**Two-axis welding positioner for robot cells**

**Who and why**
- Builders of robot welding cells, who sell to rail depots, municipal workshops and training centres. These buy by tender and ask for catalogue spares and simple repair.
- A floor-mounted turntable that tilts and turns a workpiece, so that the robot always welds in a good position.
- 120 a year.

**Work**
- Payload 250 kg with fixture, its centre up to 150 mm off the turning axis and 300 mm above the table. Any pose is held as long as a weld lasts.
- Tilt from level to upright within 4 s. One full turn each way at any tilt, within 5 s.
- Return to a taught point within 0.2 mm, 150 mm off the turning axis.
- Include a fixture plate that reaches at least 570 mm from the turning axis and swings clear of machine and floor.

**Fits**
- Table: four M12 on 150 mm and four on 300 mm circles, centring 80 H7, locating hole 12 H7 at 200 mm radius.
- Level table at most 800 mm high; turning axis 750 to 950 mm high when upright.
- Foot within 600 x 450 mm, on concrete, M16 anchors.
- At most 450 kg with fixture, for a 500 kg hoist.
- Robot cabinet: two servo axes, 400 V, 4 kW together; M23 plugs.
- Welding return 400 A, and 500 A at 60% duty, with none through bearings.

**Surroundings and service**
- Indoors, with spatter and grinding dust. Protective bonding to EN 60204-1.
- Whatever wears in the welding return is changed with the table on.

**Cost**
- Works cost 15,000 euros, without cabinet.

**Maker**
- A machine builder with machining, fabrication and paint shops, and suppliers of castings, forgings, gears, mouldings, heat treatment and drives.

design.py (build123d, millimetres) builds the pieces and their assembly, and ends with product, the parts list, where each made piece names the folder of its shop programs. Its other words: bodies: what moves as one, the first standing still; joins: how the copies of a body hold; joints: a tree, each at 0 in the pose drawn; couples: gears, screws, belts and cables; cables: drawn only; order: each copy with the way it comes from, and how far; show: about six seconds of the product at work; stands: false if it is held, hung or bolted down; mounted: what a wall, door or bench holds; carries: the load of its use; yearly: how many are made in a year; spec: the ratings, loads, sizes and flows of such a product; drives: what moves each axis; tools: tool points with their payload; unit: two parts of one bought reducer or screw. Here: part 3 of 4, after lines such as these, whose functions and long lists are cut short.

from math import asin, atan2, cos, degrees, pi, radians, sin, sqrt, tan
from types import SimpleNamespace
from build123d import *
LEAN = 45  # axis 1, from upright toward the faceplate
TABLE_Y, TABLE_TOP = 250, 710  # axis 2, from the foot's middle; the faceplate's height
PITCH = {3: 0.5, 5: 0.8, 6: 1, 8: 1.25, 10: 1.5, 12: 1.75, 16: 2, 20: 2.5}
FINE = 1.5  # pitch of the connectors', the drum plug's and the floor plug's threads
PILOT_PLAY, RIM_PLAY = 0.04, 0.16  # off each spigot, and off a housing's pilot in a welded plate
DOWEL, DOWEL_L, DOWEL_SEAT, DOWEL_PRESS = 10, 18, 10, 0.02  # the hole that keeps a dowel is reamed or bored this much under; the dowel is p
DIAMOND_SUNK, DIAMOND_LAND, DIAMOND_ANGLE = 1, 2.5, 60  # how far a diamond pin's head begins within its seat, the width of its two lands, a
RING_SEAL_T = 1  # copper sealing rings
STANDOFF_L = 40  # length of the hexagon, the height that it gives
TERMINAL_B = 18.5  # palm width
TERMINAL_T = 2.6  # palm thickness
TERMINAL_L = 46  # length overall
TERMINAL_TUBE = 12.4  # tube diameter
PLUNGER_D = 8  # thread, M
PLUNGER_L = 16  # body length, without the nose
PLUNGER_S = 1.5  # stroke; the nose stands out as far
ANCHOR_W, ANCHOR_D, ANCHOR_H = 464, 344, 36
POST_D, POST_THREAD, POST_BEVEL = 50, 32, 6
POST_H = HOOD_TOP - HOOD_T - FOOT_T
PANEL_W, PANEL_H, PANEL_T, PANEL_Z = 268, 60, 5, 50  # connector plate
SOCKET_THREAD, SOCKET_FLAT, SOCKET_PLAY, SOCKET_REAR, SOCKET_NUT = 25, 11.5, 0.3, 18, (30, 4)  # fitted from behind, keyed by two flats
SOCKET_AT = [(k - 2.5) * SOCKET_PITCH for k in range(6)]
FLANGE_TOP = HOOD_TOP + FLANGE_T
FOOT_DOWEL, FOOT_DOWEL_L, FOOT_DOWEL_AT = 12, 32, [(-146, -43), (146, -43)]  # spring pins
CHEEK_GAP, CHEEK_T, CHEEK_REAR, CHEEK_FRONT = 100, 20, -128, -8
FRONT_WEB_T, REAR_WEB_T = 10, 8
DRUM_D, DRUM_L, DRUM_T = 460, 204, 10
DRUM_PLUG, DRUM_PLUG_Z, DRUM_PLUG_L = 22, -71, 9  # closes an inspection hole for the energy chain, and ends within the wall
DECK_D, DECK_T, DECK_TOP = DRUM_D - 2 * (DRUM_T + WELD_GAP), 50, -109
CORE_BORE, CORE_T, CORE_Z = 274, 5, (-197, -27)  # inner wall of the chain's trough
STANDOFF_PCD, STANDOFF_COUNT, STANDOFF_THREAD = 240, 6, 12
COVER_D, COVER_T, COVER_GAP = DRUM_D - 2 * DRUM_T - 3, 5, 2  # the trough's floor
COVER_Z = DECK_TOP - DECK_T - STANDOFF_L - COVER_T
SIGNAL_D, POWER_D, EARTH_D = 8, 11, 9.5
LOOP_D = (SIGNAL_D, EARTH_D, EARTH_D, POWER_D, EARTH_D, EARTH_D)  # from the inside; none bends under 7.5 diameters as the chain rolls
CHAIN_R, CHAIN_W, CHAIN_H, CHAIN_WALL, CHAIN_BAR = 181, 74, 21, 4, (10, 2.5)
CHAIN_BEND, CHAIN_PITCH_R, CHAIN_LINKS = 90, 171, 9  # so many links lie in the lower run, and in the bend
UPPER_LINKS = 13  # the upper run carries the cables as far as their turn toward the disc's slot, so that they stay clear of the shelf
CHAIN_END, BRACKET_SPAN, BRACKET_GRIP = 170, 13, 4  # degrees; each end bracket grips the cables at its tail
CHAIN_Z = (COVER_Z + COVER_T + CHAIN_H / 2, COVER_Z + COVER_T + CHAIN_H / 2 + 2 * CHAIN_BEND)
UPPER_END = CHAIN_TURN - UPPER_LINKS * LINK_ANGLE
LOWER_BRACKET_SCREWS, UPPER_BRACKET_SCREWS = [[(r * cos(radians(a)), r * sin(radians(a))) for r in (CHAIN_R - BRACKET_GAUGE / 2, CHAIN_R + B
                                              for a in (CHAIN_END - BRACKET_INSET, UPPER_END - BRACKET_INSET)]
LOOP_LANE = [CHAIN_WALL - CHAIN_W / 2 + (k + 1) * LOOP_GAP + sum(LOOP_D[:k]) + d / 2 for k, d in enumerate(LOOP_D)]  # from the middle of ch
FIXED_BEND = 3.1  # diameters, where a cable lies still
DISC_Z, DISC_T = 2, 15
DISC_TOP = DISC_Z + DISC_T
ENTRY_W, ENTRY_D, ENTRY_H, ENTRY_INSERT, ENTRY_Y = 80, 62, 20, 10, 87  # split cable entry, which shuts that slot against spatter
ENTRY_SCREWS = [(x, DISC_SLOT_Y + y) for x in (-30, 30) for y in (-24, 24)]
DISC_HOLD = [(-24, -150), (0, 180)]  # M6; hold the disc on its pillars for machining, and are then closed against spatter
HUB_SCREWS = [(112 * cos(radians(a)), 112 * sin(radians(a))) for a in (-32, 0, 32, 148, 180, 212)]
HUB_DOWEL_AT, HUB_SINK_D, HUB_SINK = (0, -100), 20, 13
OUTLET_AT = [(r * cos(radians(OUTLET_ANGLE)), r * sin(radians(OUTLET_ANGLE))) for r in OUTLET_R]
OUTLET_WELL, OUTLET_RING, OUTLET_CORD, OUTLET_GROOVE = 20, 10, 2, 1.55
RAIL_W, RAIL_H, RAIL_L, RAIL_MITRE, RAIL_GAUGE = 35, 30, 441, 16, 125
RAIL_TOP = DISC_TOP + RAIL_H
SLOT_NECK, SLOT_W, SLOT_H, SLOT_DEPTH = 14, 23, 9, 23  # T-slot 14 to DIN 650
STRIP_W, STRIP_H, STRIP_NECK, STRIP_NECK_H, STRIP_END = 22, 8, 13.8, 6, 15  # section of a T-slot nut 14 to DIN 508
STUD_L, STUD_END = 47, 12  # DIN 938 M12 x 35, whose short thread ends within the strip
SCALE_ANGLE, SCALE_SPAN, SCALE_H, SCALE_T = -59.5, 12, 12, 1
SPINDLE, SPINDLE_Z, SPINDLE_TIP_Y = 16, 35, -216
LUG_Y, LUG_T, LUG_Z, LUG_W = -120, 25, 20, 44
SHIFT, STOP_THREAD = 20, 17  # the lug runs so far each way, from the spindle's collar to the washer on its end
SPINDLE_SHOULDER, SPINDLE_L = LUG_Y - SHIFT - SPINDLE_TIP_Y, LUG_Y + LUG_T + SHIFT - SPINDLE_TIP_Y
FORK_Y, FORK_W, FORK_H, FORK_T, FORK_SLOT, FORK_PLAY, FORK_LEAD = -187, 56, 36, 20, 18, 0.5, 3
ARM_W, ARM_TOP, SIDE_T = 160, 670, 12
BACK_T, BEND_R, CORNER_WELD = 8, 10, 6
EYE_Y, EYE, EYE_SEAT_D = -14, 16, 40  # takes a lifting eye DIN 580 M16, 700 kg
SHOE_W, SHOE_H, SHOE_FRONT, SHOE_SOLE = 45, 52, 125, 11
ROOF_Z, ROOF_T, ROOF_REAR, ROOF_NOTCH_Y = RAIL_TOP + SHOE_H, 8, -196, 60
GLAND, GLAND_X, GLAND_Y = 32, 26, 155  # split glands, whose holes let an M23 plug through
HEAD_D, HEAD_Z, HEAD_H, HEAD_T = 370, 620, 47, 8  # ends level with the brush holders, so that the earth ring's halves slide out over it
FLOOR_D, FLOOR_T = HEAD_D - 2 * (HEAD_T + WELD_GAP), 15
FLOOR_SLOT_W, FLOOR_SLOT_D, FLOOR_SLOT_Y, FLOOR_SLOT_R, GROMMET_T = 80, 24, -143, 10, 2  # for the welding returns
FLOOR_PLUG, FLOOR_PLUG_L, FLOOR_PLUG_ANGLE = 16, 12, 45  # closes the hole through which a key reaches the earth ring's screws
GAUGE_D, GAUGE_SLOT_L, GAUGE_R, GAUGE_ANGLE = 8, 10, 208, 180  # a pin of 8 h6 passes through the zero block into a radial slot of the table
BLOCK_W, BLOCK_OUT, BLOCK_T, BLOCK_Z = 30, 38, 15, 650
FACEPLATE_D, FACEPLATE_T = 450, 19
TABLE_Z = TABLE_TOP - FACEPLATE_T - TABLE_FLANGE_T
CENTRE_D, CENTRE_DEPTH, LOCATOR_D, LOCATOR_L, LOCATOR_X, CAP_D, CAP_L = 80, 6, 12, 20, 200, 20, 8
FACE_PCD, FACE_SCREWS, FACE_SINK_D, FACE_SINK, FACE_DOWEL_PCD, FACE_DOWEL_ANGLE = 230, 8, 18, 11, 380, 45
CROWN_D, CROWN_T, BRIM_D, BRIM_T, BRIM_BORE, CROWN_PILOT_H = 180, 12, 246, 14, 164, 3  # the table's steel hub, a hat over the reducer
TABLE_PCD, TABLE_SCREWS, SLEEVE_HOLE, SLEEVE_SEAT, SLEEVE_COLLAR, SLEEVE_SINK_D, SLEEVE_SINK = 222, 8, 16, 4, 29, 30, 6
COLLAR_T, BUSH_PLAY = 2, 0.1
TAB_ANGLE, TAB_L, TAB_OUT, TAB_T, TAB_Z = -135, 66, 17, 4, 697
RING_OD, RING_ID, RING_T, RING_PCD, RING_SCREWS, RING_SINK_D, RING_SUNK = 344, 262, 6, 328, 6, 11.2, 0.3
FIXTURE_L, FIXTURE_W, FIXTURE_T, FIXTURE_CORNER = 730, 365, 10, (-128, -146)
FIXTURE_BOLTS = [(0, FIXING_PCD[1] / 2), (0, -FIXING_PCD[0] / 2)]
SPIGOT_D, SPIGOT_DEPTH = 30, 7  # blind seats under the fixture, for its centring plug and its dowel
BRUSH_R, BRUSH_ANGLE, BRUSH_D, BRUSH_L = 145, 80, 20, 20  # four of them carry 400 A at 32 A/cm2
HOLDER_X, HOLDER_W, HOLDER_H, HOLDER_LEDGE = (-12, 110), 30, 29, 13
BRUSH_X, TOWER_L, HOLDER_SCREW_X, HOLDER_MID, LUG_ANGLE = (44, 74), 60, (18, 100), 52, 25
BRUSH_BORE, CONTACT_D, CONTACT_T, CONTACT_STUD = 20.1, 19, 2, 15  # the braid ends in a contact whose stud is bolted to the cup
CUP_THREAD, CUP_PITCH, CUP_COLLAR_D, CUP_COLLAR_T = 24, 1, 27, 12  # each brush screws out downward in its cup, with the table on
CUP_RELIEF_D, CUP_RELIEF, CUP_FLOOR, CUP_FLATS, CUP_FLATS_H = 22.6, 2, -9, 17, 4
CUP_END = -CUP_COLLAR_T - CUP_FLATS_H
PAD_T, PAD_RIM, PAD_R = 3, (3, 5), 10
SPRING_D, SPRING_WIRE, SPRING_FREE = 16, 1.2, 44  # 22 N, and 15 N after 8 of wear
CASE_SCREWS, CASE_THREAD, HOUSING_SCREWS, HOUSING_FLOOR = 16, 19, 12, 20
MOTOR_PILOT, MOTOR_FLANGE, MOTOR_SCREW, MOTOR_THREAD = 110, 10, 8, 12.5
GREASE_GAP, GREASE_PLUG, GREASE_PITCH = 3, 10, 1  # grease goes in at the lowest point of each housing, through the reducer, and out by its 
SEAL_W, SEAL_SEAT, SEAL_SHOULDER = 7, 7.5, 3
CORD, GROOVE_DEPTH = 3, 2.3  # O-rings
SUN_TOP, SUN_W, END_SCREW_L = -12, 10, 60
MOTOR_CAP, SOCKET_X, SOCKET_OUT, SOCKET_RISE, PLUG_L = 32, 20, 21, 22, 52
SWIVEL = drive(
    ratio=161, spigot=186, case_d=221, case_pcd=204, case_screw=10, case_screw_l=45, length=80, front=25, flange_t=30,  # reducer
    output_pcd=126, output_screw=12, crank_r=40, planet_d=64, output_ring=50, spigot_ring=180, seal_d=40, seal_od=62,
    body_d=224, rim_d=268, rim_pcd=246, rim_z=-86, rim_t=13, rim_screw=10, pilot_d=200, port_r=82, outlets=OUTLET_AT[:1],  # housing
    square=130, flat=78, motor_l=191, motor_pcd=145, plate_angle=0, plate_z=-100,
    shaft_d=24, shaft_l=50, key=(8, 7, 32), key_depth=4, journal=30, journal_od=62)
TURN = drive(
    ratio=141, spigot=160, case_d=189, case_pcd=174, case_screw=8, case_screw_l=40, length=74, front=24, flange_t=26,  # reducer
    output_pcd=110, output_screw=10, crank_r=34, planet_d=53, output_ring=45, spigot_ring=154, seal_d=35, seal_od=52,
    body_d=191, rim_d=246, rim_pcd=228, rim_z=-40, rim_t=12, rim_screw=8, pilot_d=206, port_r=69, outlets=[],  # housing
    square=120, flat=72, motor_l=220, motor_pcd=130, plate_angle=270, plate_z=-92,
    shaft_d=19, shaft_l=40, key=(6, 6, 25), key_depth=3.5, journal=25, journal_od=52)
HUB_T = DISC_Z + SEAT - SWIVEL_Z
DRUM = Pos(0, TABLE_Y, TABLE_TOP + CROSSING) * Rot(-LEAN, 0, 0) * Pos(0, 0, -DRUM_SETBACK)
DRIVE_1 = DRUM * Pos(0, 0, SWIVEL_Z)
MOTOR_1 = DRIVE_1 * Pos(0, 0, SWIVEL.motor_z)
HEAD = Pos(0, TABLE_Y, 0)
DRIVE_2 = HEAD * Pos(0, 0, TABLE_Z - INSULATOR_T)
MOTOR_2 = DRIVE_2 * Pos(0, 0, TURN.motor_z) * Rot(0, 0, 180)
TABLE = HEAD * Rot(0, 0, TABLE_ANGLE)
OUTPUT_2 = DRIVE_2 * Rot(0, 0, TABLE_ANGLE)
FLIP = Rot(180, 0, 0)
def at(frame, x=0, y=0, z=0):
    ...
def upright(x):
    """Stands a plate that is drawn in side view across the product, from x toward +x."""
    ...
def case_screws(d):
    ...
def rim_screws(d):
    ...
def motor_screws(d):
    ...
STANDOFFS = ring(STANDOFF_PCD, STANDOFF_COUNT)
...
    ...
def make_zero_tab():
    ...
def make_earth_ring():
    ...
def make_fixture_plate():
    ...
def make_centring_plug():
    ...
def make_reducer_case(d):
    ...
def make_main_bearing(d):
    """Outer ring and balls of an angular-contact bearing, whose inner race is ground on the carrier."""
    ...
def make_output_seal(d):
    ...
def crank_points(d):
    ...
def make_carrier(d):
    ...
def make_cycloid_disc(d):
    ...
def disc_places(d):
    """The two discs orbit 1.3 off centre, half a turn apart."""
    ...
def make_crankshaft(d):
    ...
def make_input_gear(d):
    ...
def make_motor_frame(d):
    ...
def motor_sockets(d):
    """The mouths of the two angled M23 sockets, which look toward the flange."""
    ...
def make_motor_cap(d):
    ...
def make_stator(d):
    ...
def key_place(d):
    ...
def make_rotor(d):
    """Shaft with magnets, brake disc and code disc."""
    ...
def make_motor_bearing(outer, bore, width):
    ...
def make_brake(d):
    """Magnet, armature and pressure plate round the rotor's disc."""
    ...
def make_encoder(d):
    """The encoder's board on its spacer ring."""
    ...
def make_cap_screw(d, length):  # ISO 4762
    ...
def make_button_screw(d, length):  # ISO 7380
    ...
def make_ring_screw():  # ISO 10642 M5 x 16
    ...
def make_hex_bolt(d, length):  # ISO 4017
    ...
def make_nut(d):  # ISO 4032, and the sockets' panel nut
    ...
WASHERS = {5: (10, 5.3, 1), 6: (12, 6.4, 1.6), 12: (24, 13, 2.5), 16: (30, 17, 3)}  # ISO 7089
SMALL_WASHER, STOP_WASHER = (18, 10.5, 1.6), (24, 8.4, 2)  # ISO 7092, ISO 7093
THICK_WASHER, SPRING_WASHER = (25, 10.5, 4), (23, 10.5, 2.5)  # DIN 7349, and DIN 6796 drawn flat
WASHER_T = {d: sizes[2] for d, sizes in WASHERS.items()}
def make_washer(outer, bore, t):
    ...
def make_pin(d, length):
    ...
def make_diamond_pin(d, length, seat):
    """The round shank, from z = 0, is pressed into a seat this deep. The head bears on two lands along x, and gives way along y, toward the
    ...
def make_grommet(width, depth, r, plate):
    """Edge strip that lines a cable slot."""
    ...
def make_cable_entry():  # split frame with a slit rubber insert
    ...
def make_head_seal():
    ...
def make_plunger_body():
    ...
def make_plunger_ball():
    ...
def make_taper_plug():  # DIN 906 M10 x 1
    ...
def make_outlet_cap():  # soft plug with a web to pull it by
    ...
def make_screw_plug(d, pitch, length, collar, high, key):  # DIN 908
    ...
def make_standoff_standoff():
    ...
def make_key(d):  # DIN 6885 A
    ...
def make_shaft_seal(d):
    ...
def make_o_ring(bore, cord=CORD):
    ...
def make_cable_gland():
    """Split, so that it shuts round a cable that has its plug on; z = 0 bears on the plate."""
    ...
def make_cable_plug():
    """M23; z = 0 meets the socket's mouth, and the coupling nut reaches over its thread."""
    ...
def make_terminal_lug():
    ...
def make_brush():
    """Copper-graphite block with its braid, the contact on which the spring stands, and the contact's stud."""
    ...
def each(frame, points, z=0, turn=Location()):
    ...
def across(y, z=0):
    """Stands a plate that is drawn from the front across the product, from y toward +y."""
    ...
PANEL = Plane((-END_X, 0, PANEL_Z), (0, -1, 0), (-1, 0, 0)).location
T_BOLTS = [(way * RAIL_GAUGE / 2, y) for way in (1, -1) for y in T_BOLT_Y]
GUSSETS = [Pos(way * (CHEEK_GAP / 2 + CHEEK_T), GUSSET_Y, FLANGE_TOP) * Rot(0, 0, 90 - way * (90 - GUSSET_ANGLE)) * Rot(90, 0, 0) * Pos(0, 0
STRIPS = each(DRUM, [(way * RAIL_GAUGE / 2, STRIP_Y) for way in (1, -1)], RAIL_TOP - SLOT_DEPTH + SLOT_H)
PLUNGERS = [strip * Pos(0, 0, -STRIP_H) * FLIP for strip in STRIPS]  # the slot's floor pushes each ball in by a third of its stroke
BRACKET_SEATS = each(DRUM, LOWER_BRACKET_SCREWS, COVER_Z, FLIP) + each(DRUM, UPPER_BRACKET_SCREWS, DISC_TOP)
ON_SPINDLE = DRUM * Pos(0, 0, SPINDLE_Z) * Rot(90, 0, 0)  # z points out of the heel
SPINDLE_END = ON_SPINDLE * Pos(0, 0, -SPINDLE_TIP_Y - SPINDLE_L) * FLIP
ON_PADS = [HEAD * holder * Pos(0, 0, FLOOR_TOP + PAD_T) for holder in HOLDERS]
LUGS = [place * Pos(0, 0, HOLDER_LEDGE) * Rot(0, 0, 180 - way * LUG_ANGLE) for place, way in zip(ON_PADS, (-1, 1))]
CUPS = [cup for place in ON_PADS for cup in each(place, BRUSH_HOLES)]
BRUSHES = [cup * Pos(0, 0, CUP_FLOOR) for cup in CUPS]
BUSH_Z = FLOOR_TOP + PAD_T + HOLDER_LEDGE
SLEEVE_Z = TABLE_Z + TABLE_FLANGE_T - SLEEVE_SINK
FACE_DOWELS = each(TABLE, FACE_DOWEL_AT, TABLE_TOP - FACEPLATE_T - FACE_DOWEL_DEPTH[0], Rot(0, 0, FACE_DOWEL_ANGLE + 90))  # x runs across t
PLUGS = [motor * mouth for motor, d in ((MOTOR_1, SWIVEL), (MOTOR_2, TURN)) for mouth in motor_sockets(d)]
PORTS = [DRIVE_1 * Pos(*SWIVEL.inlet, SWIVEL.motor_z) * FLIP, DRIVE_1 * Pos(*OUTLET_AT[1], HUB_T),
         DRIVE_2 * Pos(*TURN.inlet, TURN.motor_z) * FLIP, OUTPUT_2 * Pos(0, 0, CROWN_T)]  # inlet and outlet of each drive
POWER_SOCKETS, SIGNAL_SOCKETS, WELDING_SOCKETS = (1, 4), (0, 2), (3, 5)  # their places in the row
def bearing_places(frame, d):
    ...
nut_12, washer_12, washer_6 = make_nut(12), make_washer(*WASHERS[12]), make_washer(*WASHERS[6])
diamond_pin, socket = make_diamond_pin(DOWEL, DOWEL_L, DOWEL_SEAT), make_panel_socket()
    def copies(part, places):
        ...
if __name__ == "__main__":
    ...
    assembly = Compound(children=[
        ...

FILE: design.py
        across(CHEEK_FRONT - FRONT_WEB_T, FLANGE_TOP) * make_front_web(),  # Front web-1
        across(CHEEK_REAR, FLANGE_TOP) * make_rear_web(),  # Rear web-1
        *copies(make_gusset(), GUSSETS),  # Gusset
        DRUM * make_drum_shell(),  # Drum shell-1
        DRUM * Pos(0, 0, DECK_TOP - DECK_T) * make_drum_deck(),  # Drum deck-1
        DRUM * make_drum_core(),  # Drum core-1
        DRUM * Pos(0, 0, CORE_Z[1]) * make_chain_shelf(),  # Chain shelf-1
        DRUM * Pos(0, -DRUM_D / 2, DRUM_PLUG_Z) * Rot(90, 0, 0) * make_screw_plug(DRUM_PLUG, FINE, DRUM_PLUG_L, 27, 4, 10),  # Drum plug-1
        *copies(make_standoff_standoff(), each(DRUM, STANDOFFS, DECK_TOP - DECK_T, FLIP)),  # Standoff
        DRUM * Pos(0, 0, COVER_Z) * make_drum_cover(),  # Drum cover-1
        *copies(make_button_screw(6, 16), each(DRUM, STANDOFFS, COVER_Z, FLIP)),  # Cover screw
        DRUM * make_chain_fixed_run(),  # Chain fixed run-1
        DRUM * make_chain_moving_run(),  # Chain moving run-1
        *copies(make_washer(*WASHERS[5]), BRACKET_SEATS),  # Bracket washer
        *copies(make_button_screw(5, 10), [seat * Pos(0, 0, WASHER_T[5]) for seat in BRACKET_SEATS[:2]]),  # Lower bracket screw
        *copies(make_button_screw(5, 20), [seat * Pos(0, 0, WASHER_T[5]) for seat in BRACKET_SEATS[2:]]),  # Upper bracket screw

        DRIVE_1 * make_swivel_housing(),  # Swivel housing-1
        *copies(make_cap_screw(10, 30), each(DRIVE_1, rim_screws(SWIVEL), SWIVEL.rim_z + SWIVEL.rim_t)),  # Swivel housing screw
        DRIVE_1 * Pos(0, 0, SWIVEL.floor_z - SEAL_SEAT) * make_shaft_seal(SWIVEL),  # Swivel input seal-1
        DRIVE_1 * make_reducer_case(SWIVEL),  # Swivel reducer case-1
        *copies(make_main_bearing(SWIVEL), bearing_places(DRIVE_1, SWIVEL)),  # Swivel main bearing
        DRIVE_1 * Pos(0, 0, -4) * make_output_seal(SWIVEL),  # Swivel output seal-1
        DRIVE_1 * make_carrier(SWIVEL),  # Swivel carrier-1
        *copies(make_cycloid_disc(SWIVEL), [DRIVE_1 * place for place in disc_places(SWIVEL)]),  # Swivel cycloid disc
        *copies(make_crankshaft(SWIVEL), each(DRIVE_1, crank_points(SWIVEL))),  # Swivel crankshaft
        DRIVE_1 * make_input_gear(SWIVEL),  # Swivel input gear-1
        DRIVE_1 * Pos(0, 0, SWIVEL.seat_z - 8) * make_o_ring(SWIVEL.spigot - 2 * GROOVE_DEPTH),  # Swivel spigot O-ring-1
        DRIVE_1 * Pos(0, 0, CORD / 2 - GROOVE_DEPTH) * make_o_ring(SWIVEL.output_ring),  # Swivel output O-ring-1
        *copies(make_cap_screw(SWIVEL.case_screw, SWIVEL.case_screw_l), each(DRIVE_1, case_screws(SWIVEL), -SWIVEL.front)),  # Swivel case screw
        MOTOR_1 * make_motor_frame(SWIVEL),  # Swivel motor frame-1
        MOTOR_1 * make_motor_cap(SWIVEL),  # Swivel motor cap-1
        MOTOR_1 * make_stator(SWIVEL),  # Swivel stator-1
        MOTOR_1 * make_rotor(SWIVEL),  # Swivel rotor-1
        MOTOR_1 * Pos(0, 0, -21) * make_motor_bearing(SWIVEL.journal_od, SWIVEL.journal, 16),  # Swivel front bearing-1
        MOTOR_1 * Pos(0, 0, MOTOR_CAP - SWIVEL.motor_l) * make_motor_bearing(42, 20, 12),  # Swivel rear bearing-1
        MOTOR_1 * make_brake(SWIVEL),  # Swivel brake-1
        MOTOR_1 * make_encoder(SWIVEL),  # Swivel encoder-1
        MOTOR_1 * key_place(SWIVEL) * make_key(SWIVEL),  # Swivel key-1
        *copies(make_cap_screw(MOTOR_SCREW, 20), each(MOTOR_1, motor_screws(SWIVEL), -MOTOR_FLANGE, FLIP)),  # Swivel motor screw
        *copies(make_washer(10, 6.2, RING_SEAL_T), [frame * Pos(0, 0, SUN_TOP) for frame in (DRIVE_1, DRIVE_2)]),  # End screw ring
        *copies(make_cap_screw(6, END_SCREW_L), [frame * Pos(0, 0, SUN_TOP + RING_SEAL_T) for frame in (DRIVE_1, DRIVE_2)]),  # End screw
        *copies(make_washer(13.5, 10.2, RING_SEAL_T), PORTS),  # Sealing ring
        *copies(make_screw_plug(GREASE_PLUG, GREASE_PITCH, 8, 14, 3, 5), [port * Pos(0, 0, RING_SEAL_T) for port in PORTS]),  # Grease plug
        *copies(make_cable_plug(), PLUGS[0::2]),  # Power plug
        *copies(make_cable_plug(), PLUGS[1::2]),  # Signal plug

        DRIVE_1 * make_output_hub(),  # Output hub-1
        DRIVE_1 * Pos(*OUTLET_AT[0], OUTLET_CORD / 2 - OUTLET_GROOVE) * make_o_ring(OUTLET_RING, OUTLET_CORD),  # Outlet O-ring-1
        DRIVE_1 * OUTLET_MOUTH * make_taper_plug(),  # Cross hole plug-1
        *copies(make_cap_screw(12, 30), each(DRIVE_1, SWIVEL.output_screws, HUB_T - HUB_SINK)),  # Hub screw
        *copies(diamond_pin, each(DRIVE_1, [SWIVEL.dowel_at], DOWEL_SEAT, FLIP) + each(DRIVE_1, [HUB_DOWEL_AT], HUB_T - DOWEL_SEAT)),  # Hub dowel
        DRUM * Pos(0, 0, DISC_Z) * make_turning_disc(),  # Turning disc-1
        DRUM * Pos(0, 0, DISC_TOP) * make_cable_entry(),  # Cable entry-1
        *copies(make_cap_screw(5, 30), each(DRUM, ENTRY_SCREWS, DISC_TOP + ENTRY_H)),  # Entry screw
        *copies(make_button_screw(6, 12), each(DRUM, DISC_HOLD, DISC_TOP)),  # Blanking screw
        *copies(make_cap_screw(12, 30), each(DRUM, HUB_SCREWS, DISC_TOP)),  # Disc screw
        *copies(make_rail(), [DRUM * Rot(0, 0, turn) * Pos(RAIL_GAUGE / 2, 0, DISC_TOP) for turn in (0, 180)]),  # Rail
        DRUM * across(FORK_Y, DISC_TOP) * make_spindle_fork(),  # Spindle fork-1
        DRUM * Rot(0, 0, SCALE_ANGLE) * Pos(0, 0, DISC_Z + DISC_T / 2) * make_zero_scale(),  # Zero scale-1
        *copies(make_button_screw(3, 6), [DRUM * Rot(0, 0, a) * Pos(DRUM_D / 2 + SCALE_T, 0, DISC_Z + DISC_T / 2) * Rot(0, 90, 0) for a in SCALE_SCREWS]),  # Scale screw
        *copies(make_slot_strip(), STRIPS),  # Slot strip
        *copies(make_pin(12, STUD_L), [stud for strip in STRIPS for stud in each(strip, STRIP_STUDS, STRIP_NECK_H - STUD_END)]),  # Shoe stud
        *copies(make_plunger_body(), PLUNGERS),  # Plunger body
        *copies(make_plunger_ball(), [plunger * Pos(0, 0, SLOT_H - STRIP_H - PLUNGER_S) for plunger in PLUNGERS]),  # Plunger ball
        *copies(washer_12, each(DRUM, T_BOLTS, RAIL_TOP + SHOE_SOLE)),  # Shoe washer
        *copies(nut_12, each(DRUM, T_BOLTS, RAIL_TOP + SHOE_SOLE + WASHER_T[12])),  # Shoe nut
        ON_SPINDLE * Pos(0, 0, -SPINDLE_TIP_Y) * FLIP * make_spindle(),  # Spindle-1
        SPINDLE_END * make_washer(*STOP_WASHER),  # Stop washer-1
        SPINDLE_END * Pos(0, 0, STOP_WASHER[2]) * make_cap_screw(8, 16),  # Stop screw-1

        DRUM * Pos(ARM_W / 2, 0, RAIL_TOP) * make_right_shoe(),  # Right shoe-1
        DRUM * Pos(-ARM_W / 2, 0, RAIL_TOP) * make_left_shoe(),  # Left shoe-1

        DRUM * Pos(0, 0, ROOF_Z) * make_shoe_roof(),  # Shoe roof-1
        DRUM * across(LUG_Y, SPINDLE_Z) * make_spindle_lug(),  # Spindle lug-1
        *copies(make_arm_side(), [upright(ARM_W / 2 - SIDE_T), upright(-ARM_W / 2)]),  # Arm side
        make_arm_back(),  # Arm back-1
        Pos(0, EYE_Y, ARM_TOP) * make_eye_boss(),  # Eye boss-1
        make_arm_belly(),  # Arm belly-1
        *copies(make_cable_gland(), gland_places()),  # Cable gland
        HEAD * Pos(0, 0, HEAD_Z) * make_head_ring(),  # Head ring-1
        HEAD * Pos(0, 0, HEAD_Z) * make_head_floor(),  # Head floor-1
        HEAD * Rot(0, 0, GAUGE_ANGLE) * Pos(0, 0, BLOCK_Z) * make_zero_block(),  # Zero block-1
        HEAD * Pos(0, 0, HEAD_Z + HEAD_H) * make_head_seal(),  # Head seal-1
        HEAD * Pos(0, FLOOR_SLOT_Y, HEAD_Z) * make_grommet(FLOOR_SLOT_W, FLOOR_SLOT_D, FLOOR_SLOT_R, FLOOR_T),  # Head grommet-1
        HEAD * Pos(*FLOOR_PLUG_AT[0], HEAD_Z) * FLIP * make_screw_plug(FLOOR_PLUG, FINE, FLOOR_PLUG_L, 21, 3, 8),  # Floor plug-1

        DRIVE_2 * make_table_housing(),  # Table housing-1
        *copies(make_cap_screw(8, 25), each(DRIVE_2, rim_screws(TURN), TURN.rim_z + TURN.rim_t)),  # Table housing screw
        DRIVE_2 * Pos(0, 0, TURN.floor_z - SEAL_SEAT) * make_shaft_seal(TURN),  # Table input seal-1
        DRIVE_2 * make_reducer_case(TURN),  # Table reducer case-1
        *copies(make_main_bearing(TURN), bearing_places(DRIVE_2, TURN)),  # Table main bearing
        DRIVE_2 * Pos(0, 0, -4) * make_output_seal(TURN),  # Table output seal-1
        OUTPUT_2 * make_carrier(TURN),  # Table carrier-1
        *copies(make_cycloid_disc(TURN), [OUTPUT_2 * place for place in disc_places(TURN)]),  # Table cycloid disc
        *copies(make_crankshaft(TURN), each(OUTPUT_2, crank_points(TURN))),  # Table crankshaft
        DRIVE_2 * Rot(0, 0, 180) * make_input_gear(TURN),  # Table input gear-1
        DRIVE_2 * Pos(0, 0, TURN.seat_z - 8) * make_o_ring(TURN.spigot - 2 * GROOVE_DEPTH),  # Table spigot O-ring-1
        DRIVE_2 * Pos(0, 0, CORD / 2 - GROOVE_DEPTH) * make_o_ring(TURN.output_ring),  # Table output O-ring-1
        *copies(make_cap_screw(TURN.case_screw, TURN.case_screw_l), each(DRIVE_2, case_screws(TURN), -TURN.front)),  # Table case screw
        MOTOR_2 * make_motor_frame(TURN),  # Table motor frame-1
        MOTOR_2 * make_motor_cap(TURN),  # Table motor cap-1
        MOTOR_2 * make_stator(TURN),  # Table stator-1
        MOTOR_2 * make_rotor(TURN),  # Table rotor-1
        MOTOR_2 * Pos(0, 0, -21) * make_motor_bearing(TURN.journal_od, TURN.journal, 15),  # Table front bearing-1
        MOTOR_2 * Pos(0, 0, MOTOR_CAP - TURN.motor_l) * make_motor_bearing(42, 20, 12),  # Table rear bearing-1
        MOTOR_2 * make_brake(TURN),  # Table brake-1
        MOTOR_2 * make_encoder(TURN),  # Table encoder-1
        MOTOR_2 * key_place(TURN) * make_key(TURN),  # Table key-1
        *copies(make_cap_screw(MOTOR_SCREW, 20), each(MOTOR_2, motor_screws(TURN), -MOTOR_FLANGE, FLIP)),  # Table motor screw

        *copies(make_holder_pad(), [place * Pos(0, 0, -PAD_T) for place in ON_PADS]),  # Holder pad
        *copies(make_brush_holder(), ON_PADS),  # Brush holder
        *copies(make_holder_bush(), each(HEAD, HOLDER_SCREWS, BUSH_Z)),  # Holder bush
        *copies(washer_6, each(HEAD, HOLDER_SCREWS, BUSH_Z + COLLAR_T)),  # Holder washer
        *copies(make_cap_screw(6, 30), each(HEAD, HOLDER_SCREWS, BUSH_Z + COLLAR_T + WASHER_T[6])),  # Holder screw
        *copies(make_terminal_lug(), LUGS),  # Cable lug
        *copies(make_washer(*SMALL_WASHER), [lug * Pos(0, 0, TERMINAL_T) for lug in LUGS]),  # Terminal washer
        *copies(make_hex_bolt(10, 16), [lug * Pos(0, 0, TERMINAL_T + SMALL_WASHER[2]) for lug in LUGS]),  # Terminal bolt
        *copies(make_brush(), BRUSHES),  # Earth brush
        *copies(make_brush_spring(), [brush * Pos(0, 0, CONTACT_T) for brush in BRUSHES]),  # Brush spring
        *copies(make_brush_cup(), CUPS),  # Brush cup
        *copies(washer_6, [cup * Pos(0, 0, CUP_END) * FLIP for cup in CUPS]),  # Braid washer
        *copies(make_nut(6), [cup * Pos(0, 0, CUP_END - WASHER_T[6]) * FLIP for cup in CUPS]),  # Braid nut

        OUTPUT_2 * make_table_hub(),  # Table hub-1
        OUTPUT_2 * Pos(*TURN.dowel_at, DOWEL_SEAT) * FLIP * diamond_pin,  # Table dowel-1
        *copies(make_cap_screw(10, 30), each(OUTPUT_2, TURN.output_screws, CROWN_T)),  # Table hub screw
        OUTPUT_2 * make_insulating_disc(),  # Insulating disc-1
        TABLE * Pos(0, 0, TABLE_Z) * make_table_flange(),  # Table flange-1
        *copies(make_earth_ring(), [TABLE * Rot(0, 0, turn) * Pos(0, 0, TABLE_Z) for turn in (0, 180)]),  # Earth ring
        *copies(make_ring_screw(), each(TABLE, RING_SCREW_AT, TABLE_Z - RING_T + RING_SUNK, FLIP)),  # Ring screw
        *copies(make_table_sleeve(), each(TABLE, TABLE_SCREW_AT, SLEEVE_Z)),  # Table sleeve
        *copies(make_washer(*THICK_WASHER), each(TABLE, TABLE_SCREW_AT, SLEEVE_Z + COLLAR_T)),  # Table washer
        *copies(make_washer(*SPRING_WASHER), each(TABLE, TABLE_SCREW_AT, SLEEVE_Z + COLLAR_T + THICK_WASHER[2])),  # Table spring washer
        *copies(make_cap_screw(10, 35), each(TABLE, TABLE_SCREW_AT, SLEEVE_Z + COLLAR_T + THICK_WASHER[2] + SPRING_WASHER[2])),  # Table screw
        FACE_DOWELS[0] * make_pin(DOWEL, DOWEL_L),  # Faceplate dowel-1
        FACE_DOWELS[1] * diamond_pin,  # Faceplate diamond pin-1
        TABLE * Pos(0, 0, TABLE_TOP - FACEPLATE_T) * make_faceplate(),  # Faceplate-1
        TABLE * Rot(0, 0, TAB_ANGLE) * Pos(0, 0, TAB_Z) * make_zero_tab(),  # Zero tab-1
        *copies(make_cap_screw(10, 20), each(TABLE, FACE_SCREW_AT, TABLE_TOP - FACE_SINK)),  # Faceplate screw
        TABLE * Pos(0, 0, TABLE_TOP - CENTRE_DEPTH) * make_outlet_cap(),  # Outlet cap-1
        TABLE * Pos(0, 0, TABLE_TOP) * make_fixture_plate(),  # Fixture plate-1
        TABLE * Pos(0, 0, TABLE_TOP) * make_centring_plug(),  # Centring plug-1
        TABLE * Pos(LOCATOR_X, 0, TABLE_TOP + SPIGOT_DEPTH) * Rot(0, 0, 90) * FLIP * make_diamond_pin(LOCATOR_D, LOCATOR_L, SPIGOT_DEPTH),  # Fixture dowel-1
        *copies(washer_12, each(TABLE, FIXTURE_BOLTS, TABLE_TOP + FIXTURE_T)),  # Fixture washer
        *copies(make_hex_bolt(12, 30), each(TABLE, FIXTURE_BOLTS, TABLE_TOP + FIXTURE_T + WASHER_T[12])),  # Fixture bolt
    ])


# ================================================================ cables
def way_through(body, points, radius):
    """Points and directions along straight runs that meet in bends of this radius."""
    ways = [(b - a).normalized() for a, b in zip(points, points[1:])]
    run = [(points[0], ways[0])]
    for corner, before, after in zip(points[1:], ways, ways[1:]):
        half = radians(before.get_angle(after)) / 2
        middle = corner + (after - before).normalized() * (radius / cos(half) - radius)
        run += [(corner - before * radius * tan(half), before), (middle, (before + after).normalized()), (corner + after * radius * tan(half), after)]
    run.append((points[-1], ways[-1]))
    run = [step for step, last in zip(run, [None, *run]) if not last or (step[0] - last[0]).length > 4]
    return [[body, [round(v, 1) for v in p], [round(v, 3) for v in way]] for p, way in run]


def on_drum(body, r, angle, z, round_way, up):
    place = DRUM * Rot(0, 0, angle) * Pos(r, 0, z)
    return [body, [round(v, 1) for v in place.position], [round(v, 3) for v in (at(place, 0, round_way, up) - place.position).normalized()]]


RISE_Y, INTAKE_Z, INTAKE_X, MOTOR_1_LANES = -69, -172, -11, (29, 41)  # where the cables rise in the pedestal, and where they enter the drum
FOOT_WAYS = [[(-170, 95), (-135, 82)], [], [(-168, 19), (-148, 36)], [(-162, -19), (-140, 22)], [(-160, -57), (-136, 8)], [(-158, -95), (-125, -6)]]  # from each socket past the posts


def from_panel(socket, lane, stack=0):
    """From a socket through the foot and up the pedestal; the two leads of a welding socket lie one above the other."""
    start = at(PANEL, SOCKET_AT[socket], 0, -SOCKET_REAR) + Vector(0, 0, stack * EARTH_D / 2)
    run = [start, *[Vector(x, y, start.Z) for x, y in FOOT_WAYS[socket]]]
    window = at(DRUM, lane, 0, INTAKE_Z)
    return [*run, Vector(lane, run[-1].Y, start.Z), Vector(lane, RISE_Y, start.Z), window + Vector(0, 1, -tan(radians(LEAN))) * (RISE_Y - window.Y)]


def to_motor_1(socket, plug, d):
    mouth, lane = motor_sockets(SWIVEL)[plug].position, MOTOR_1_LANES[plug]
    across_drum = [at(DRUM, lane, CORE_BORE / 2 + 4, INTAKE_Z), at(DRUM, mouth.X, mouth.Y, INTAKE_Z)]
    return way_through("frame", [*from_panel(socket, lane), *across_drum, at(PLUGS[plug], z=PLUG_L)], FIXED_BEND * d)


def off_the_circle(r, lane, bend, z):
    """Where a cable leaves its circle about axis 1 for a lane along y, outward or (with a negative bend) inward: the angle, the point there, and the corner."""
    angle = atan2(sqrt((r + bend) ** 2 - (lane - abs(bend)) ** 2), lane - abs(bend))
    return degrees(angle), at(DRUM, r * cos(angle), r * sin(angle), z), at(DRUM, lane, (r - lane * cos(angle)) / sin(angle), z)


def over_axis_1(k, socket, stack, beyond):
    lane, r, bend, tail, (low, high) = LOOP_LANE[k], CHAIN_R + LOOP_LANE[k], FIXED_BEND * LOOP_D[k], CHAIN_END - BRACKET_SPAN, CHAIN_Z
    first, joins, corner = off_the_circle(r, INTAKE_X - lane, bend, INTAKE_Z)
    run = way_through("frame", [*from_panel(socket, INTAKE_X - lane, stack), corner, joins], bend)
    drop, steps = (low - INTAKE_Z) / 2, [n / 4 for n in range(1, 5)]
    run += [on_drum("frame", r, first + (tail - first) * t, INTAKE_Z + drop * (1 - cos(pi * t)), r * radians(tail - first), drop * pi * sin(pi * t)) for t in steps]
    run += [on_drum("frame" if tilt < 90 else "arm", r, angle, z, cos(radians(tilt)) * r / CHAIN_PITCH_R, sin(radians(tilt))) for angle, z, tilt in chain_joints()]
    _, leaves, corner = off_the_circle(r, lane, -bend, high)
    run.append(on_drum("arm", r, UPPER_END - BRACKET_SPAN + BRACKET_GRIP / 2, high, -1, 0))
    return run + way_through("arm", [leaves, corner, at(DRUM, lane, ENTRY_Y, high), *beyond(lane, at(DRUM, lane, ENTRY_Y, 0))], bend)


def up_the_arm(start, z):
    return start + Vector(0, tan(radians(LEAN)), 1) * (z - start.Z)


def to_motor_2(plug):
    gland, end = gland_places()[plug - 2], at(PLUGS[plug], z=PLUG_L)
    return lambda lane, start: [up_the_arm(start, at(gland, z=-48).Z), at(gland, z=-48), at(gland, z=28), end + Vector(0, 0, 12), end]


def to_brush(k, stack):
    end, out = at(LUGS[k], TERMINAL_L - TERMINAL_B / 2, 0, (TERMINAL_TUBE + stack * EARTH_D) / 2), at(LUGS[k], 1) - at(LUGS[k])
    behind = end + out * ((TABLE_Y + FLOOR_SLOT_Y - end.Y) / out.Y)
    return lambda lane, start: [up_the_arm(start, start.Z + behind.Y - start.Y), Vector(lane, behind.Y, end.Z), behind, end]


# Supply, all from the robot's cabinet, which holds the fuses and the amplifiers' overload protection, and whose two-channel stop circuit takes the torque off both
# amplifiers and lets the brakes close. The frame is earthed at Earth screw-1, the arm through the earth core of motor 2:
#   amplifier 1, 3 x 400 V, 5 A, 15 A peak, with earth, and brake output 24 V 1.3 A: Power socket-1, cable 4 x 1.5 + 2 x 1 mm2, Power plug-1, swivel motor and brake
#   amplifier 2, 3 x 400 V, 3 A, 9 A peak, with earth, and brake output 24 V 1 A: Power socket-2, chain cable 4 x 1.5 + 2 x 1 mm2, Power plug-2, table motor and brake
#   feedback inputs 1 and 2, 5 V 0.2 A: Signal socket-1 and -2, shielded chain cables 12 x 0.25 mm2, Signal plug-1 and -2, encoder and winding thermistor of each motor
#   welding source's return, 400 A, 500 A at 60%: Welding socket-1 and -2, from each two extra-flexible leads of 25 mm2 that are crimped together
#     at both ends, Cable lug-1 and -2, holders, cups, four brushes with bolted braids, earth ring, table
# The six cables lie loose side by side in the energy chain, gripped in its end brackets. Sockets, chain, cable entry and glands all open, so each goes in with its plugs on
CABLES = [
    {"d": POWER_D, "finish": "orange rubber", "through": to_motor_1(POWER_SOCKETS[0], 0, POWER_D)},
    {"d": SIGNAL_D, "finish": "grey rubber", "through": to_motor_1(SIGNAL_SOCKETS[0], 1, SIGNAL_D)},
    {"d": SIGNAL_D, "finish": "grey rubber", "through": over_axis_1(0, SIGNAL_SOCKETS[1], 0, to_motor_2(3))},
    {"d": POWER_D, "finish": "orange rubber", "through": over_axis_1(3, POWER_SOCKETS[1], 0, to_motor_2(2))},
    *[{"d": EARTH_D, "finish": "black rubber", "through": over_axis_1(k, WELDING_SOCKETS[side], stack, to_brush(side, stack))} for k, side, stack in ((1, 0, -1), (2, 0, 1), (4, 1, 1), (5, 1, -1))],
]


# ================================================================ product
def named(name, last=1, first=1):
    return [f"{name}-{k}" for k in range(first, last + 1)]


def way_of(frame, x=0, y=0, z=1):
    return [round(v, 6) for v in at(frame, x, y, z) - frame.position]


def thread(male, d, z0, z1, x=0, y=0, pitch=None):
    return {"male": male, "d": d, "pitch": pitch or PITCH[d], "from": [x, y, z0], "to": [x, y, z1]}


def made(finish, material, *names):
    return {name: {"folder": name.lower().replace(" ", "_"), "material": material, "finish": finish} for name in names}


def bought(name, finish, material, grams, *threads):
    return {"bought": name, "finish": finish, "material": material, "grams": grams, **({"threads": list(threads)} if threads else {})}


RED, STEEL = "#e8402f paint", "structural steel S355"
MADE = {
    **made(RED, STEEL, "Foot plate", "Foot post", "Foot end", "Connector end", "Connector plate", "Pedestal flange", "Cheek", "Front web", "Rear web", "Gusset",
           "Drum deck", "Drum cover", "Right shoe", "Left shoe", "Shoe roof", "Spindle lug", "Arm side", "Head floor", "Eye boss", "Zero block"),
    **made(RED, "mild steel S235", "Foot hood", "Drum shell", "Drum core", "Chain shelf", "Arm back", "Arm belly", "Head ring"),
    **made(RED, "steel C45", "Swivel housing", "Table housing"),
    **made("blackened steel", STEEL, "Output hub", "Turning disc", "Rail", "Spindle fork", "Table hub"),
    **made("blackened steel", "steel C45", "Slot strip", "Centring plug"),
    **made("zinc steel", "steel C45", "Spindle"),
    **made("steel", STEEL, "Table flange", "Faceplate", "Zero tab", "Fixture plate"),
    **made("stainless steel", "stainless steel 304", "Zero scale"),
    **made("#6b4423 plastic", "phenolic laminate", "Holder pad", "Holder bush", "Insulating disc", "Table sleeve"),
    **made("brass", "brass C360", "Brush holder", "Brush cup"),
    **made("brass", "brass C260", "Earth ring"),
}
MADE["Foot post"]["threads"] = [thread(False, 20, POST_H, POST_H - POST_THREAD)]
MADE["Spindle"]["threads"] = [thread(True, SPINDLE, SPINDLE_L, spindle_profile()[-4][1]), thread(False, 8, SPINDLE_L, SPINDLE_L - STOP_THREAD)]
MADE["Spindle lug"]["threads"] = [thread(False, SPINDLE, 0, LUG_T)]
MADE["Brush holder"]["threads"] = [thread(False, CUP_THREAD, 0, HOLDER_H, x, pitch=CUP_PITCH) for x in BRUSH_X]
MADE["Brush cup"]["threads"] = [thread(True, CUP_THREAD, HOLDER_H, CUP_RELIEF, pitch=CUP_PITCH)]

STANDARD = {
    "ISO4762 M12x30": ["Hub screw", "Disc screw"], "ISO4762 M10x45": ["Swivel case screw"], "ISO4762 M10x35": ["Table screw"],
    "ISO4762 M10x30": ["Swivel housing screw", "Table hub screw"], "ISO4762 M8x16": ["Stop screw"],
    "ISO4762 M10x20": ["Faceplate screw"], "ISO4762 M8x40": ["Table case screw"], "ISO4762 M8x25": ["Table housing screw"], "ISO4762 M8x20": ["Swivel motor screw", "Table motor screw"],
    "ISO4762 M6x60": ["End screw"], "ISO4762 M6x30": ["Holder screw"], "ISO4762 M6x16": ["Earth screw"], "ISO4762 M5x30": ["Entry screw"],
    "ISO7380 M5x10": ["Lower bracket screw"], "ISO7380 M5x20": ["Upper bracket screw"], "ISO10642 M5x16": ["Ring screw"], "ISO7380 M6x12": ["Blanking screw"],
    "ISO7380 M6x16": ["Cover screw"], "ISO7380 M5x12": ["Panel screw"], "ISO7380 M3x6": ["Scale screw"], "ISO4017 M12x30": ["Fixture bolt"], "ISO4017 M10x16": ["Terminal bolt"],
    "ISO4032 M16": ["Anchor nut"], "ISO4032 M12": ["Shoe nut"], "ISO4032 M6": ["Braid nut"],
    "ISO7089 M16": ["Anchor washer"], "ISO7089 M12": ["Shoe washer", "Fixture washer"], "ISO7089 M6": ["Holder washer", "Earth washer", "Braid washer"],
    "ISO7089 M5": ["Bracket washer"], "ISO2338 10x18": ["Faceplate dowel"],
}
BRUSH = f"copper-graphite earthing brush {BRUSH_D} x {BRUSH_L}, 125 A, with braid, M6 contact stud and spring {SPRING_WIRE} x {SPRING_D} of free length {SPRING_FREE}"
CHAIN = f"rotary energy chain, bend radius {CHAIN_BEND}, {CHAIN_W} x {CHAIN_H}, {2 * CHAIN_LINKS + UPPER_LINKS} links that snap open, with two steel end brackets and strain relief"
DIAMOND_PIN, FIXTURE_PIN = [f"diamond locating pin {d} x {length}, shank m6, head {d - PILOT_PLAY:g} with lands of {DIAMOND_LAND}, hardened and ground"
                            for d, length in ((DOWEL, DOWEL_L), (LOCATOR_D, LOCATOR_L))]
PLUNGER = "ball plunger M8 x 16, slot, steel, 15 to 30 N"
SOCKET_MALE = thread(True, SOCKET_THREAD, PANEL_T + SOCKET_NUT[1] + 2, 0, pitch=FINE)
BOUGHT = {
    **{name: {"bought": standard} for standard, names in STANDARD.items() for name in names},
    "Pedestal screw": {"bought": "ISO4762 M20x45", "finish": "zinc steel"},
    **{name: bought(DIAMOND_PIN, "steel", "hardened steel", 9) for name in ("Hub dowel", "Table dowel", "Faceplate diamond pin")},
    "Fixture dowel": bought(FIXTURE_PIN, "steel", "hardened steel", 13),
    "Foot dowel": bought(f"slotted spring pin ISO 8752 {FOOT_DOWEL} x {FOOT_DOWEL_L}", "steel", "spring steel", 17),
    "Chain fixed run": bought(CHAIN, "black plastic", "PA6-GF30", 480, *[thread(False, 5, COVER_Z + COVER_T, COVER_Z + COVER_T + CHAIN_WALL, x, y) for x, y in LOWER_BRACKET_SCREWS]),
    "Chain moving run": bought(CHAIN, "black plastic", "PA6-GF30", 425, *[thread(False, 5, DISC_Z, DISC_Z - CHAIN_WALL, x, y) for x, y in UPPER_BRACKET_SCREWS]),
    "Cable entry": bought(f"split cable entry frame {ENTRY_W} x {ENTRY_D} with a slit rubber insert for six cables, IP54", "black plastic", "PA6-GF30 V0", 85),
    "Head seal": bought(f"self-adhesive rubber lip seal strip {HEAD_T} x 10.5, 1140 long", "black rubber", "rubber NBR", 39),
    "Outlet cap": bought(f"tapered rubber plug for a hole of {CAP_D}, with pull web", "black rubber", "silicone", 1.6),
    "Outlet O-ring": bought(f"O-ring {OUTLET_RING} x {OUTLET_CORD}, NBR 70", "black rubber", "rubber NBR", 0.15),
    "Cross hole plug": bought("taper screw plug DIN906 M10x1, steel, hexagon socket 5", "blackened steel", "steel", 3.9, thread(True, GREASE_PLUG, 0, -8, pitch=GREASE_PITCH)),
    "Stop washer": bought("large or penny washer ISO7093 M8, 24 x 2, zinc steel", "zinc steel", "steel", 6.2),
    "Table washer": bought("thick washer DIN 7349, 10.5 x 25 x 4", "zinc steel", "steel", 12.7),
    "Table spring washer": bought("conical spring washer DIN 6796, 10.5 x 23 x 2.5", "blackened steel", "spring steel", 6.5),
    "Head grommet": bought("rubber grommet strip for a plate's edge, 17 x 6 x 2, 190 long", "black rubber", "rubber EPDM", 9),
    "Floor anchor": bought(f"bonded anchor rod M16 x 190, class 8.8, 270 g whole; drawn and weighed are only its {ANCHOR_H} above the floor", "zinc steel", "steel", 56, thread(True, 16, ANCHOR_H, 0)),
    "Shoe stud": bought("stud DIN 938 M12 x 35, class 8.8", "blackened steel", "steel", 37, thread(True, 12, 0, STUD_END), thread(True, 12, STUD_L, STUD_L - 30)),
    "Plunger body": bought(PLUNGER, "blackened steel", "mild steel", 4.79, thread(True, PLUNGER_D, -PLUNGER_L, 0)),
    "Plunger ball": bought(PLUNGER, "hardened steel", "hardened steel", 0.372),
    "Standoff": bought("male-female hexagon standoff M6 x 40 + 10, 10 across flats, brass", "brass", "brass", 29, thread(True, 6, -1.5, -10), thread(False, 6, STANDOFF_L, STANDOFF_L - 12)),
    "Drum plug": bought("blanking plug M22x1.5 with short thread, steel, hexagon socket 10", "zinc steel", "steel", 38, thread(True, DRUM_PLUG, -2.25, -DRUM_PLUG_L, pitch=FINE)),
    "Floor plug": bought("screw plug DIN908 M16x1.5, steel, hexagon socket 8", "zinc steel", "steel", 23, thread(True, FLOOR_PLUG, -2.25, -FLOOR_PLUG_L, pitch=FINE)),
    "Grease plug": bought("screw plug DIN908 M10x1, steel, hexagon socket 5", "zinc steel", "steel", 7.3, thread(True, GREASE_PLUG, -1.5, -8, pitch=GREASE_PITCH)),
    "Sealing ring": bought("flat sealing ring DIN 7603 10 x 13.5 x 1, copper, for M10", "copper", "copper", 0.6),
    "End screw ring": bought("flat sealing ring DIN 7603 6 x 10 x 1, copper, for M6", "copper", "copper", 0.4),
    "Power socket": bought("M23 panel socket for rear mounting, 6 poles with earth, keyed, 630 V 28 A, thread M25x1.5 with flats", "nickel", "brass", 80, SOCKET_MALE),
    "Signal socket": bought("M23 panel socket for rear mounting, 12 poles, keyed, 160 V 7 A, thread M25x1.5 with flats", "nickel", "brass", 75, SOCKET_MALE),
    "Welding socket": bought("insulated welding cable panel socket 35-50 mm2, keyed, 315 A, thread M25x1.5 with flats", "black plastic", "brass", 90, SOCKET_MALE),
    "Socket nut": bought("thin panel nut M25x1.5, hexagon 30, 4 thick, brass", "nickel", "brass", 9, thread(False, SOCKET_THREAD, 0, SOCKET_NUT[1], pitch=FINE)),
    "Power plug": bought("M23 cable plug, 6 poles with earth, keyed, 630 V 28 A", "nickel", "brass", 120, thread(False, 23, -8, 0, pitch=1)),
    "Signal plug": bought("M23 cable plug, 12 poles, keyed, 160 V 7 A", "nickel", "brass", 105, thread(False, 23, -8, 0, pitch=1)),
    "Cable gland": bought("split cable gland M32x1.5 with a slit insert and cord grip, for 8 to 12 mm", "black plastic", "PC V0", 30, thread(True, GLAND, 0, -BACK_T, pitch=FINE)),
    "Cable lug": bought("bare ring terminal 50 mm2, M10", "tin", "copper, tinned", 16.5),
    "Terminal washer": bought("small washer ISO 7092, 10.5 x 18 x 1.6", "zinc steel", "steel", 2.1),
    "Earth brush": bought(BRUSH, "copper", "copper-graphite", 48, thread(True, 6, -CONTACT_STUD, -2)),
    "Brush spring": bought(BRUSH, "steel", "spring steel", 2),
}


def drive_parts(axis, d, reducer, motor, grams):
    """The bought parts of one drive; each unit's mass is shared among its parts."""
    outputs = [thread(False, d.output_screw, 0, -21, x, y) for x, y in d.output_screws]
    mouths = [thread(True, 23, p.Z, p.Z - 9, p.X, p.Y, pitch=1) for p in (mouth.position for mouth in motor_sockets(d))]
    parts = {
        "reducer case": bought(reducer, "steel", "steel", 0.27 * grams[0]),
        "main bearing": bought(reducer, "steel", "steel", 0.025 * grams[0]),
        "output seal": bought(reducer, "black rubber", "rubber NBR", 0.003 * grams[0]),
        "carrier": bought(reducer, "steel", "steel", 0.377 * grams[0], *outputs),
        "cycloid disc": bought(reducer, "steel", "steel", 0.09 * grams[0]),
        "crankshaft": bought(reducer, "steel", "steel", 0.03 * grams[0]),
        "input gear": bought(reducer, "steel", "steel", 0.03 * grams[0]),
        "motor frame": bought(motor, "black paint", "aluminium", 0.19 * grams[1]),
        "motor cap": bought(motor, "black paint", "aluminium", 0.05 * grams[1], *mouths),
        "stator": bought(motor, "copper", "steel", 0.42 * grams[1]),
        "rotor": bought(motor, "steel", "steel", 0.22 * grams[1], thread(False, 6, d.shaft_l, d.shaft_l - 21)),
        "front bearing": bought(motor, "steel", "steel", 0.018 * grams[1]),
        "rear bearing": bought(motor, "steel", "steel", 0.007 * grams[1]),
        "brake": bought(motor, "blackened steel", "steel", 0.09 * grams[1]),
        "encoder": bought(motor, "green plastic", "FR4", 0.005 * grams[1]),
        "key": bought("parallel key DIN6885 A %d x %d x %d, steel C45" % d.key, "steel", "steel", round(0.0074 * d.key[0] * d.key[1] * d.key[2], 1)),
        "input seal": bought(f"rotary shaft seal {d.seal_d} x {d.seal_od} x {SEAL_W}, type A, nbr", "black rubber", "rubber NBR", round(0.012 * (d.seal_od**2 - d.seal_d**2))),
        "spigot O-ring": bought(f"O-ring {d.spigot_ring} x {CORD}, NBR 70", "black rubber", "rubber NBR", round(0.028 * d.spigot_ring, 1)),
        "output O-ring": bought(f"O-ring {d.output_ring} x {CORD}, NBR 70", "black rubber", "rubber NBR", round(0.028 * d.output_ring, 1)),
    }
    return {f"{axis} {name}": part for name, part in parts.items()}


BOUGHT |= drive_parts("Swivel", SWIVEL, f"cycloidal reducer size 125, ratio {SWIVEL.ratio}, 1225 N m, with main bearings and input gear",
                      "AC servo motor 400 V 2.5 kW, 8 N m, 3000 rpm, with 24 V brake, absolute encoder and winding thermistor (PTC) that trips the amplifier", (13900, 12000))
BOUGHT |= drive_parts("Table", TURN, f"cycloidal reducer size 80, ratio {TURN.ratio}, 780 N m, with main bearings and input gear",
                      "AC servo motor 400 V 1.5 kW, 4.8 N m, 3000 rpm, with 24 V brake, absolute encoder and winding thermistor (PTC) that trips the amplifier", (9300, 9000))


def of_drive(axis, **parts):
    return [copy for name, count in parts.items() for copy in named(f"{axis} {name.replace('_', ' ').replace('O ring', 'O-ring')}", count)]


def reducer_fixed(axis):
    return of_drive(axis, reducer_case=1, main_bearing=2, output_seal=1)


def reducer_output(axis):
    return of_drive(axis, carrier=1, cycloid_disc=2, crankshaft=3)


def motor_fixed(axis):
    return of_drive(axis, motor_frame=1, motor_cap=1, stator=1, front_bearing=1, rear_bearing=1, brake=1, encoder=1)


FOOT_WELDS = [("Foot plate-1", other) for other in [*named("Foot post", 4), "Foot end-1", "Connector end-1", "Foot hood-1"]] + [("Foot hood-1", "Foot end-1"), ("Foot hood-1", "Connector end-1")]
LEGS = [*named("Cheek", 2), "Front web-1", "Rear web-1"]
PEDESTAL_WELDS = ([(leg, other) for leg in LEGS for other in ("Pedestal flange-1", "Drum shell-1")] + [(cheek, other) for cheek in LEGS[:2] for other in (*LEGS[2:], "Drum deck-1", "Chain shelf-1")]
                  + [(plate, wall) for plate in ("Drum deck-1", "Chain shelf-1") for wall in ("Drum shell-1", "Drum core-1")]
                  + [(f"Gusset-{k}", other) for k in (1, 2) for other in ("Pedestal flange-1", f"Cheek-{k}")])
DISC_WELDS = [("Turning disc-1", other) for other in [*named("Rail", 2), "Spindle fork-1"]]
SHOES = ["Right shoe-1", "Left shoe-1"]
ARM_WELDS = ([(shoe, other) for shoe in SHOES for other in ("Shoe roof-1", "Spindle lug-1", "Arm back-1")] + [("Spindle lug-1", "Shoe roof-1"), ("Head ring-1", "Head floor-1"), ("Head ring-1", "Arm back-1")]
             + [("Eye boss-1", "Arm back-1"), ("Zero block-1", "Head ring-1")]
             + [(side, other) for side in named("Arm side", 2) for other in ("Shoe roof-1", "Arm back-1", "Arm belly-1", "Head ring-1", "Head floor-1")])
FACE_PINS = ["Faceplate dowel-1", "Faceplate diamond pin-1"]
PRESSED = ([(dowel, plate) for dowel in named("Foot dowel", 2) for plate in ("Foot hood-1", "Pedestal flange-1")]
           + [(dowel, "Output hub-1") for dowel in named("Hub dowel", 2)] + [(dowel, "Table flange-1") for dowel in FACE_PINS]
           + [("Table dowel-1", "Table hub-1"), ("Centring plug-1", "Fixture plate-1"), ("Fixture dowel-1", "Fixture plate-1"), ("Outlet cap-1", "Faceplate-1")]
           + [(f"{axis} input seal-1", f"{axis} housing-1") for axis in ("Swivel", "Table")] + [(f"{axis} key-1", f"{axis} rotor-1") for axis in ("Swivel", "Table")])

ARM_BODY = [
    *reducer_output("Swivel"), "Swivel output O-ring-1", "Output hub-1", *named("Hub screw", 6), *named("Hub dowel", 2), "Turning disc-1", *named("Disc screw", 6), *named("Rail", 2),
    "Outlet O-ring-1", "Cross hole plug-1", "Spindle fork-1", "Cable entry-1", *named("Entry screw", 4), "Zero scale-1", *named("Scale screw", 2), *named("Blanking screw", 2),
    "Chain moving run-1", *named("Bracket washer", 4, 3), *named("Upper bracket screw", 2),
    *named("Slot strip", 2), *named("Plunger body", 2), *named("Plunger ball", 2), *named("Shoe stud", 8), *named("Shoe washer", 8), *named("Shoe nut", 8), "Spindle-1", "Stop washer-1", "Stop screw-1",
    *SHOES, "Shoe roof-1", "Spindle lug-1", *named("Arm side", 2), "Arm back-1", "Eye boss-1", "Arm belly-1", *named("Cable gland", 2),
    "Head ring-1", "Head floor-1", "Floor plug-1", "Head grommet-1", "Head seal-1", "Zero block-1",
    *of_drive("Table", housing=1, housing_screw=HOUSING_SCREWS, input_seal=1, spigot_O_ring=1, case_screw=CASE_SCREWS, motor_screw=4), *reducer_fixed("Table"), *motor_fixed("Table"),
    *named("Sealing ring", 3, 2), *named("Grease plug", 3, 2), "Power plug-2", "Signal plug-2", *named("Holder pad", 2), *named("Brush holder", 2), *named("Holder bush", 4),
    *named("Holder washer", 4), *named("Holder screw", 4), *named("Cable lug", 2), *named("Terminal washer", 2), *named("Terminal bolt", 2),
    *named("Earth brush", 4), *named("Brush spring", 4), *named("Brush cup", 4), *named("Braid washer", 4), *named("Braid nut", 4)]
TABLE_FIXINGS = [named(part, TABLE_SCREWS) for part in ("Table sleeve", "Table washer", "Table spring washer", "Table screw")]
TABLE_BODY = [
    *reducer_output("Table"), "Table output O-ring-1", "Table hub-1", "Table dowel-1", *named("Table hub screw", 6), "Sealing ring-4", "Grease plug-4",
    "Insulating disc-1", "Table flange-1", *named("Earth ring", 2), *named("Ring screw", RING_SCREWS), *[copy for copies in TABLE_FIXINGS for copy in copies],
    *FACE_PINS, "Faceplate-1", "Zero tab-1", *named("Faceplate screw", FACE_SCREWS), "Outlet cap-1",
    "Fixture plate-1", "Centring plug-1", "Fixture dowel-1", *named("Fixture washer", 2), *named("Fixture bolt", 2)]

UP, DOWN, RIGHT, LEFT = [0, 0, 1], [0, 0, -1], [1, 0, 0], [-1, 0, 0]
AXIS_1, UNDER_DRUM, OUT_OF_HEEL = way_of(DRUM), way_of(DRUM, z=-1), way_of(DRUM, y=-1, z=0)


def put(copies, way=None, travel=60):
    return {"put": [copies] if isinstance(copies, str) else copies, **({"from": way, "travel": travel} if way else {})}


def group(name, *steps):
    return {"group": name, "steps": list(steps)}


def grease_plug(k, way):
    return [put(f"Sealing ring-{k}", way, 20), put(f"Grease plug-{k}", way, 30)]


def gearbox(axis, k, up, down):
    """Housing, seal and reducer, built on the bench."""
    return group(f"{axis} gearbox", put(f"{axis} housing-1"), put(f"{axis} input seal-1", up, 80),
                 group(f"{axis} reducer", put([*reducer_fixed(axis), *reducer_output(axis)]), put(f"{axis} spigot O-ring-1", down, 40)),
                 put(f"@{axis} reducer", up, 100), put(named(f"{axis} case screw", CASE_SCREWS), up, 80), *grease_plug(2 * k - 1, down))


def motor_in(axis, k, frame, up, down):
    """The motor goes in and comes out with the reducer's input gear on its shaft."""
    return [group(f"{axis} motor", put([*motor_fixed(axis), f"{axis} rotor-1"]), put(f"{axis} key-1", way_of(frame, y=1, z=0), 20), put(f"{axis} input gear-1", up),
                  put(f"End screw ring-{k}", up, 20), put(f"End screw-{k}", up, 90)),
            put(f"@{axis} motor", down, 150), put(named(f"{axis} motor screw", 4), down, 250), put([f"Power plug-{k}", f"Signal plug-{k}"], up, 10), put(f"{axis} output O-ring-1", up, 20)]


ORDER = [
    put("Foot plate-1"), put(named("Foot post", 4), UP), put(["Foot end-1", "Connector end-1"], UP), put("Foot hood-1", UP, 100),
    put(named("Floor anchor", 4), UP), put(named("Anchor washer", 4), UP), put(named("Anchor nut", 4), UP),
    group("panel", put("Connector plate-1"), put([*named("Power socket", 2), *named("Signal socket", 2), *named("Welding socket", 2)], RIGHT), put(named("Socket nut", 6), LEFT)),
    put("@panel", LEFT), put(named("Panel screw", 4), LEFT), put("Earth washer-1", LEFT), put("Earth screw-1", LEFT),
    group("pedestal", put("Pedestal flange-1"), put(LEGS[2:], UP), put(LEGS[:2], UP, 160), put(named("Gusset", 2), UP),
          group("drum", put("Drum shell-1"), put("Drum deck-1", AXIS_1, 160)), put("@drum", OUT_OF_HEEL, 120), put("Drum core-1", AXIS_1, 200), put("Chain shelf-1", AXIS_1)),
    put("@pedestal", UP), put(named("Foot dowel", 2), UP, 50), put(named("Pedestal screw", 2), UP, 80), *[{"put": [f"Pedestal screw-{k}"], "path": [[0, 0, 57], [x, 0, 0]]} for k, x in ((3, -180), (4, 180))],
    gearbox("Swivel", 1, AXIS_1, UNDER_DRUM), put("@Swivel gearbox", AXIS_1, 180), put(named("Swivel housing screw", HOUSING_SCREWS), AXIS_1, 140), *motor_in("Swivel", 1, MOTOR_1, AXIS_1, UNDER_DRUM),
    put(named("Standoff", STANDOFF_COUNT), UNDER_DRUM, 80), put("Drum cover-1", UNDER_DRUM, 180), put(named("Cover screw", STANDOFF_COUNT), UNDER_DRUM, 30),
    put(["Chain fixed run-1", "Chain moving run-1"], AXIS_1, 220), put(named("Bracket washer", 2), UNDER_DRUM), put(named("Lower bracket screw", 2), UNDER_DRUM), put("Outlet O-ring-1", AXIS_1),
    group("hub", put("Output hub-1"), put("Hub dowel-1", UNDER_DRUM), put("Hub dowel-2", AXIS_1), put("Cross hole plug-1", way_of(DRIVE_1 * OUTLET_MOUTH))), put("@hub", AXIS_1), put(named("Hub screw", 6), AXIS_1),
    group("disc", put("Turning disc-1"), put([*named("Rail", 2), "Spindle fork-1"], AXIS_1), put("Zero scale-1", way_of(DRUM * Rot(0, 0, SCALE_ANGLE), x=1, z=0)),
          *[put(f"Scale screw-{k}", way_of(DRUM * Rot(0, 0, a), x=1, z=0)) for k, a in enumerate(SCALE_SCREWS, 1)],
          put(named("Blanking screw", 2), AXIS_1)),
    put("@disc", AXIS_1), put(named("Disc screw", 6), AXIS_1), *grease_plug(2, AXIS_1), put(named("Bracket washer", 4, 3), AXIS_1), put(named("Upper bracket screw", 2), AXIS_1),
    put("Cable entry-1", AXIS_1), put(named("Entry screw", 4), AXIS_1),
    *[step for k in (1, 2) for step in (group(f"strip {k}", put(f"Slot strip-{k}"), put([*named("Shoe stud", 4 * k, 4 * k - 3), f"Plunger body-{k}", f"Plunger ball-{k}"], AXIS_1)), put(f"@strip {k}", OUT_OF_HEEL, 340))],
    group("arm", put("Shoe roof-1"), put(SHOES, UNDER_DRUM), put("Spindle lug-1", UNDER_DRUM, 100), put("Arm belly-1", way_of(DRUM, y=1, z=0)), put("Arm side-1", RIGHT), put("Arm side-2", LEFT),
          group("back", put("Arm back-1"), put("Eye boss-1", DOWN)), put("@back", OUT_OF_HEEL, 100), put("Head ring-1", UP), put("Head floor-1", UP), put("Zero block-1", LEFT),
          put("Head grommet-1", UP), put("Head seal-1", UP), put("Spindle-1", OUT_OF_HEEL, 150), *[put(part, way_of(SPINDLE_END), 30) for part in ("Stop washer-1", "Stop screw-1")],
          put(named("Cable gland", 2), way_of(gland_places()[0]))),
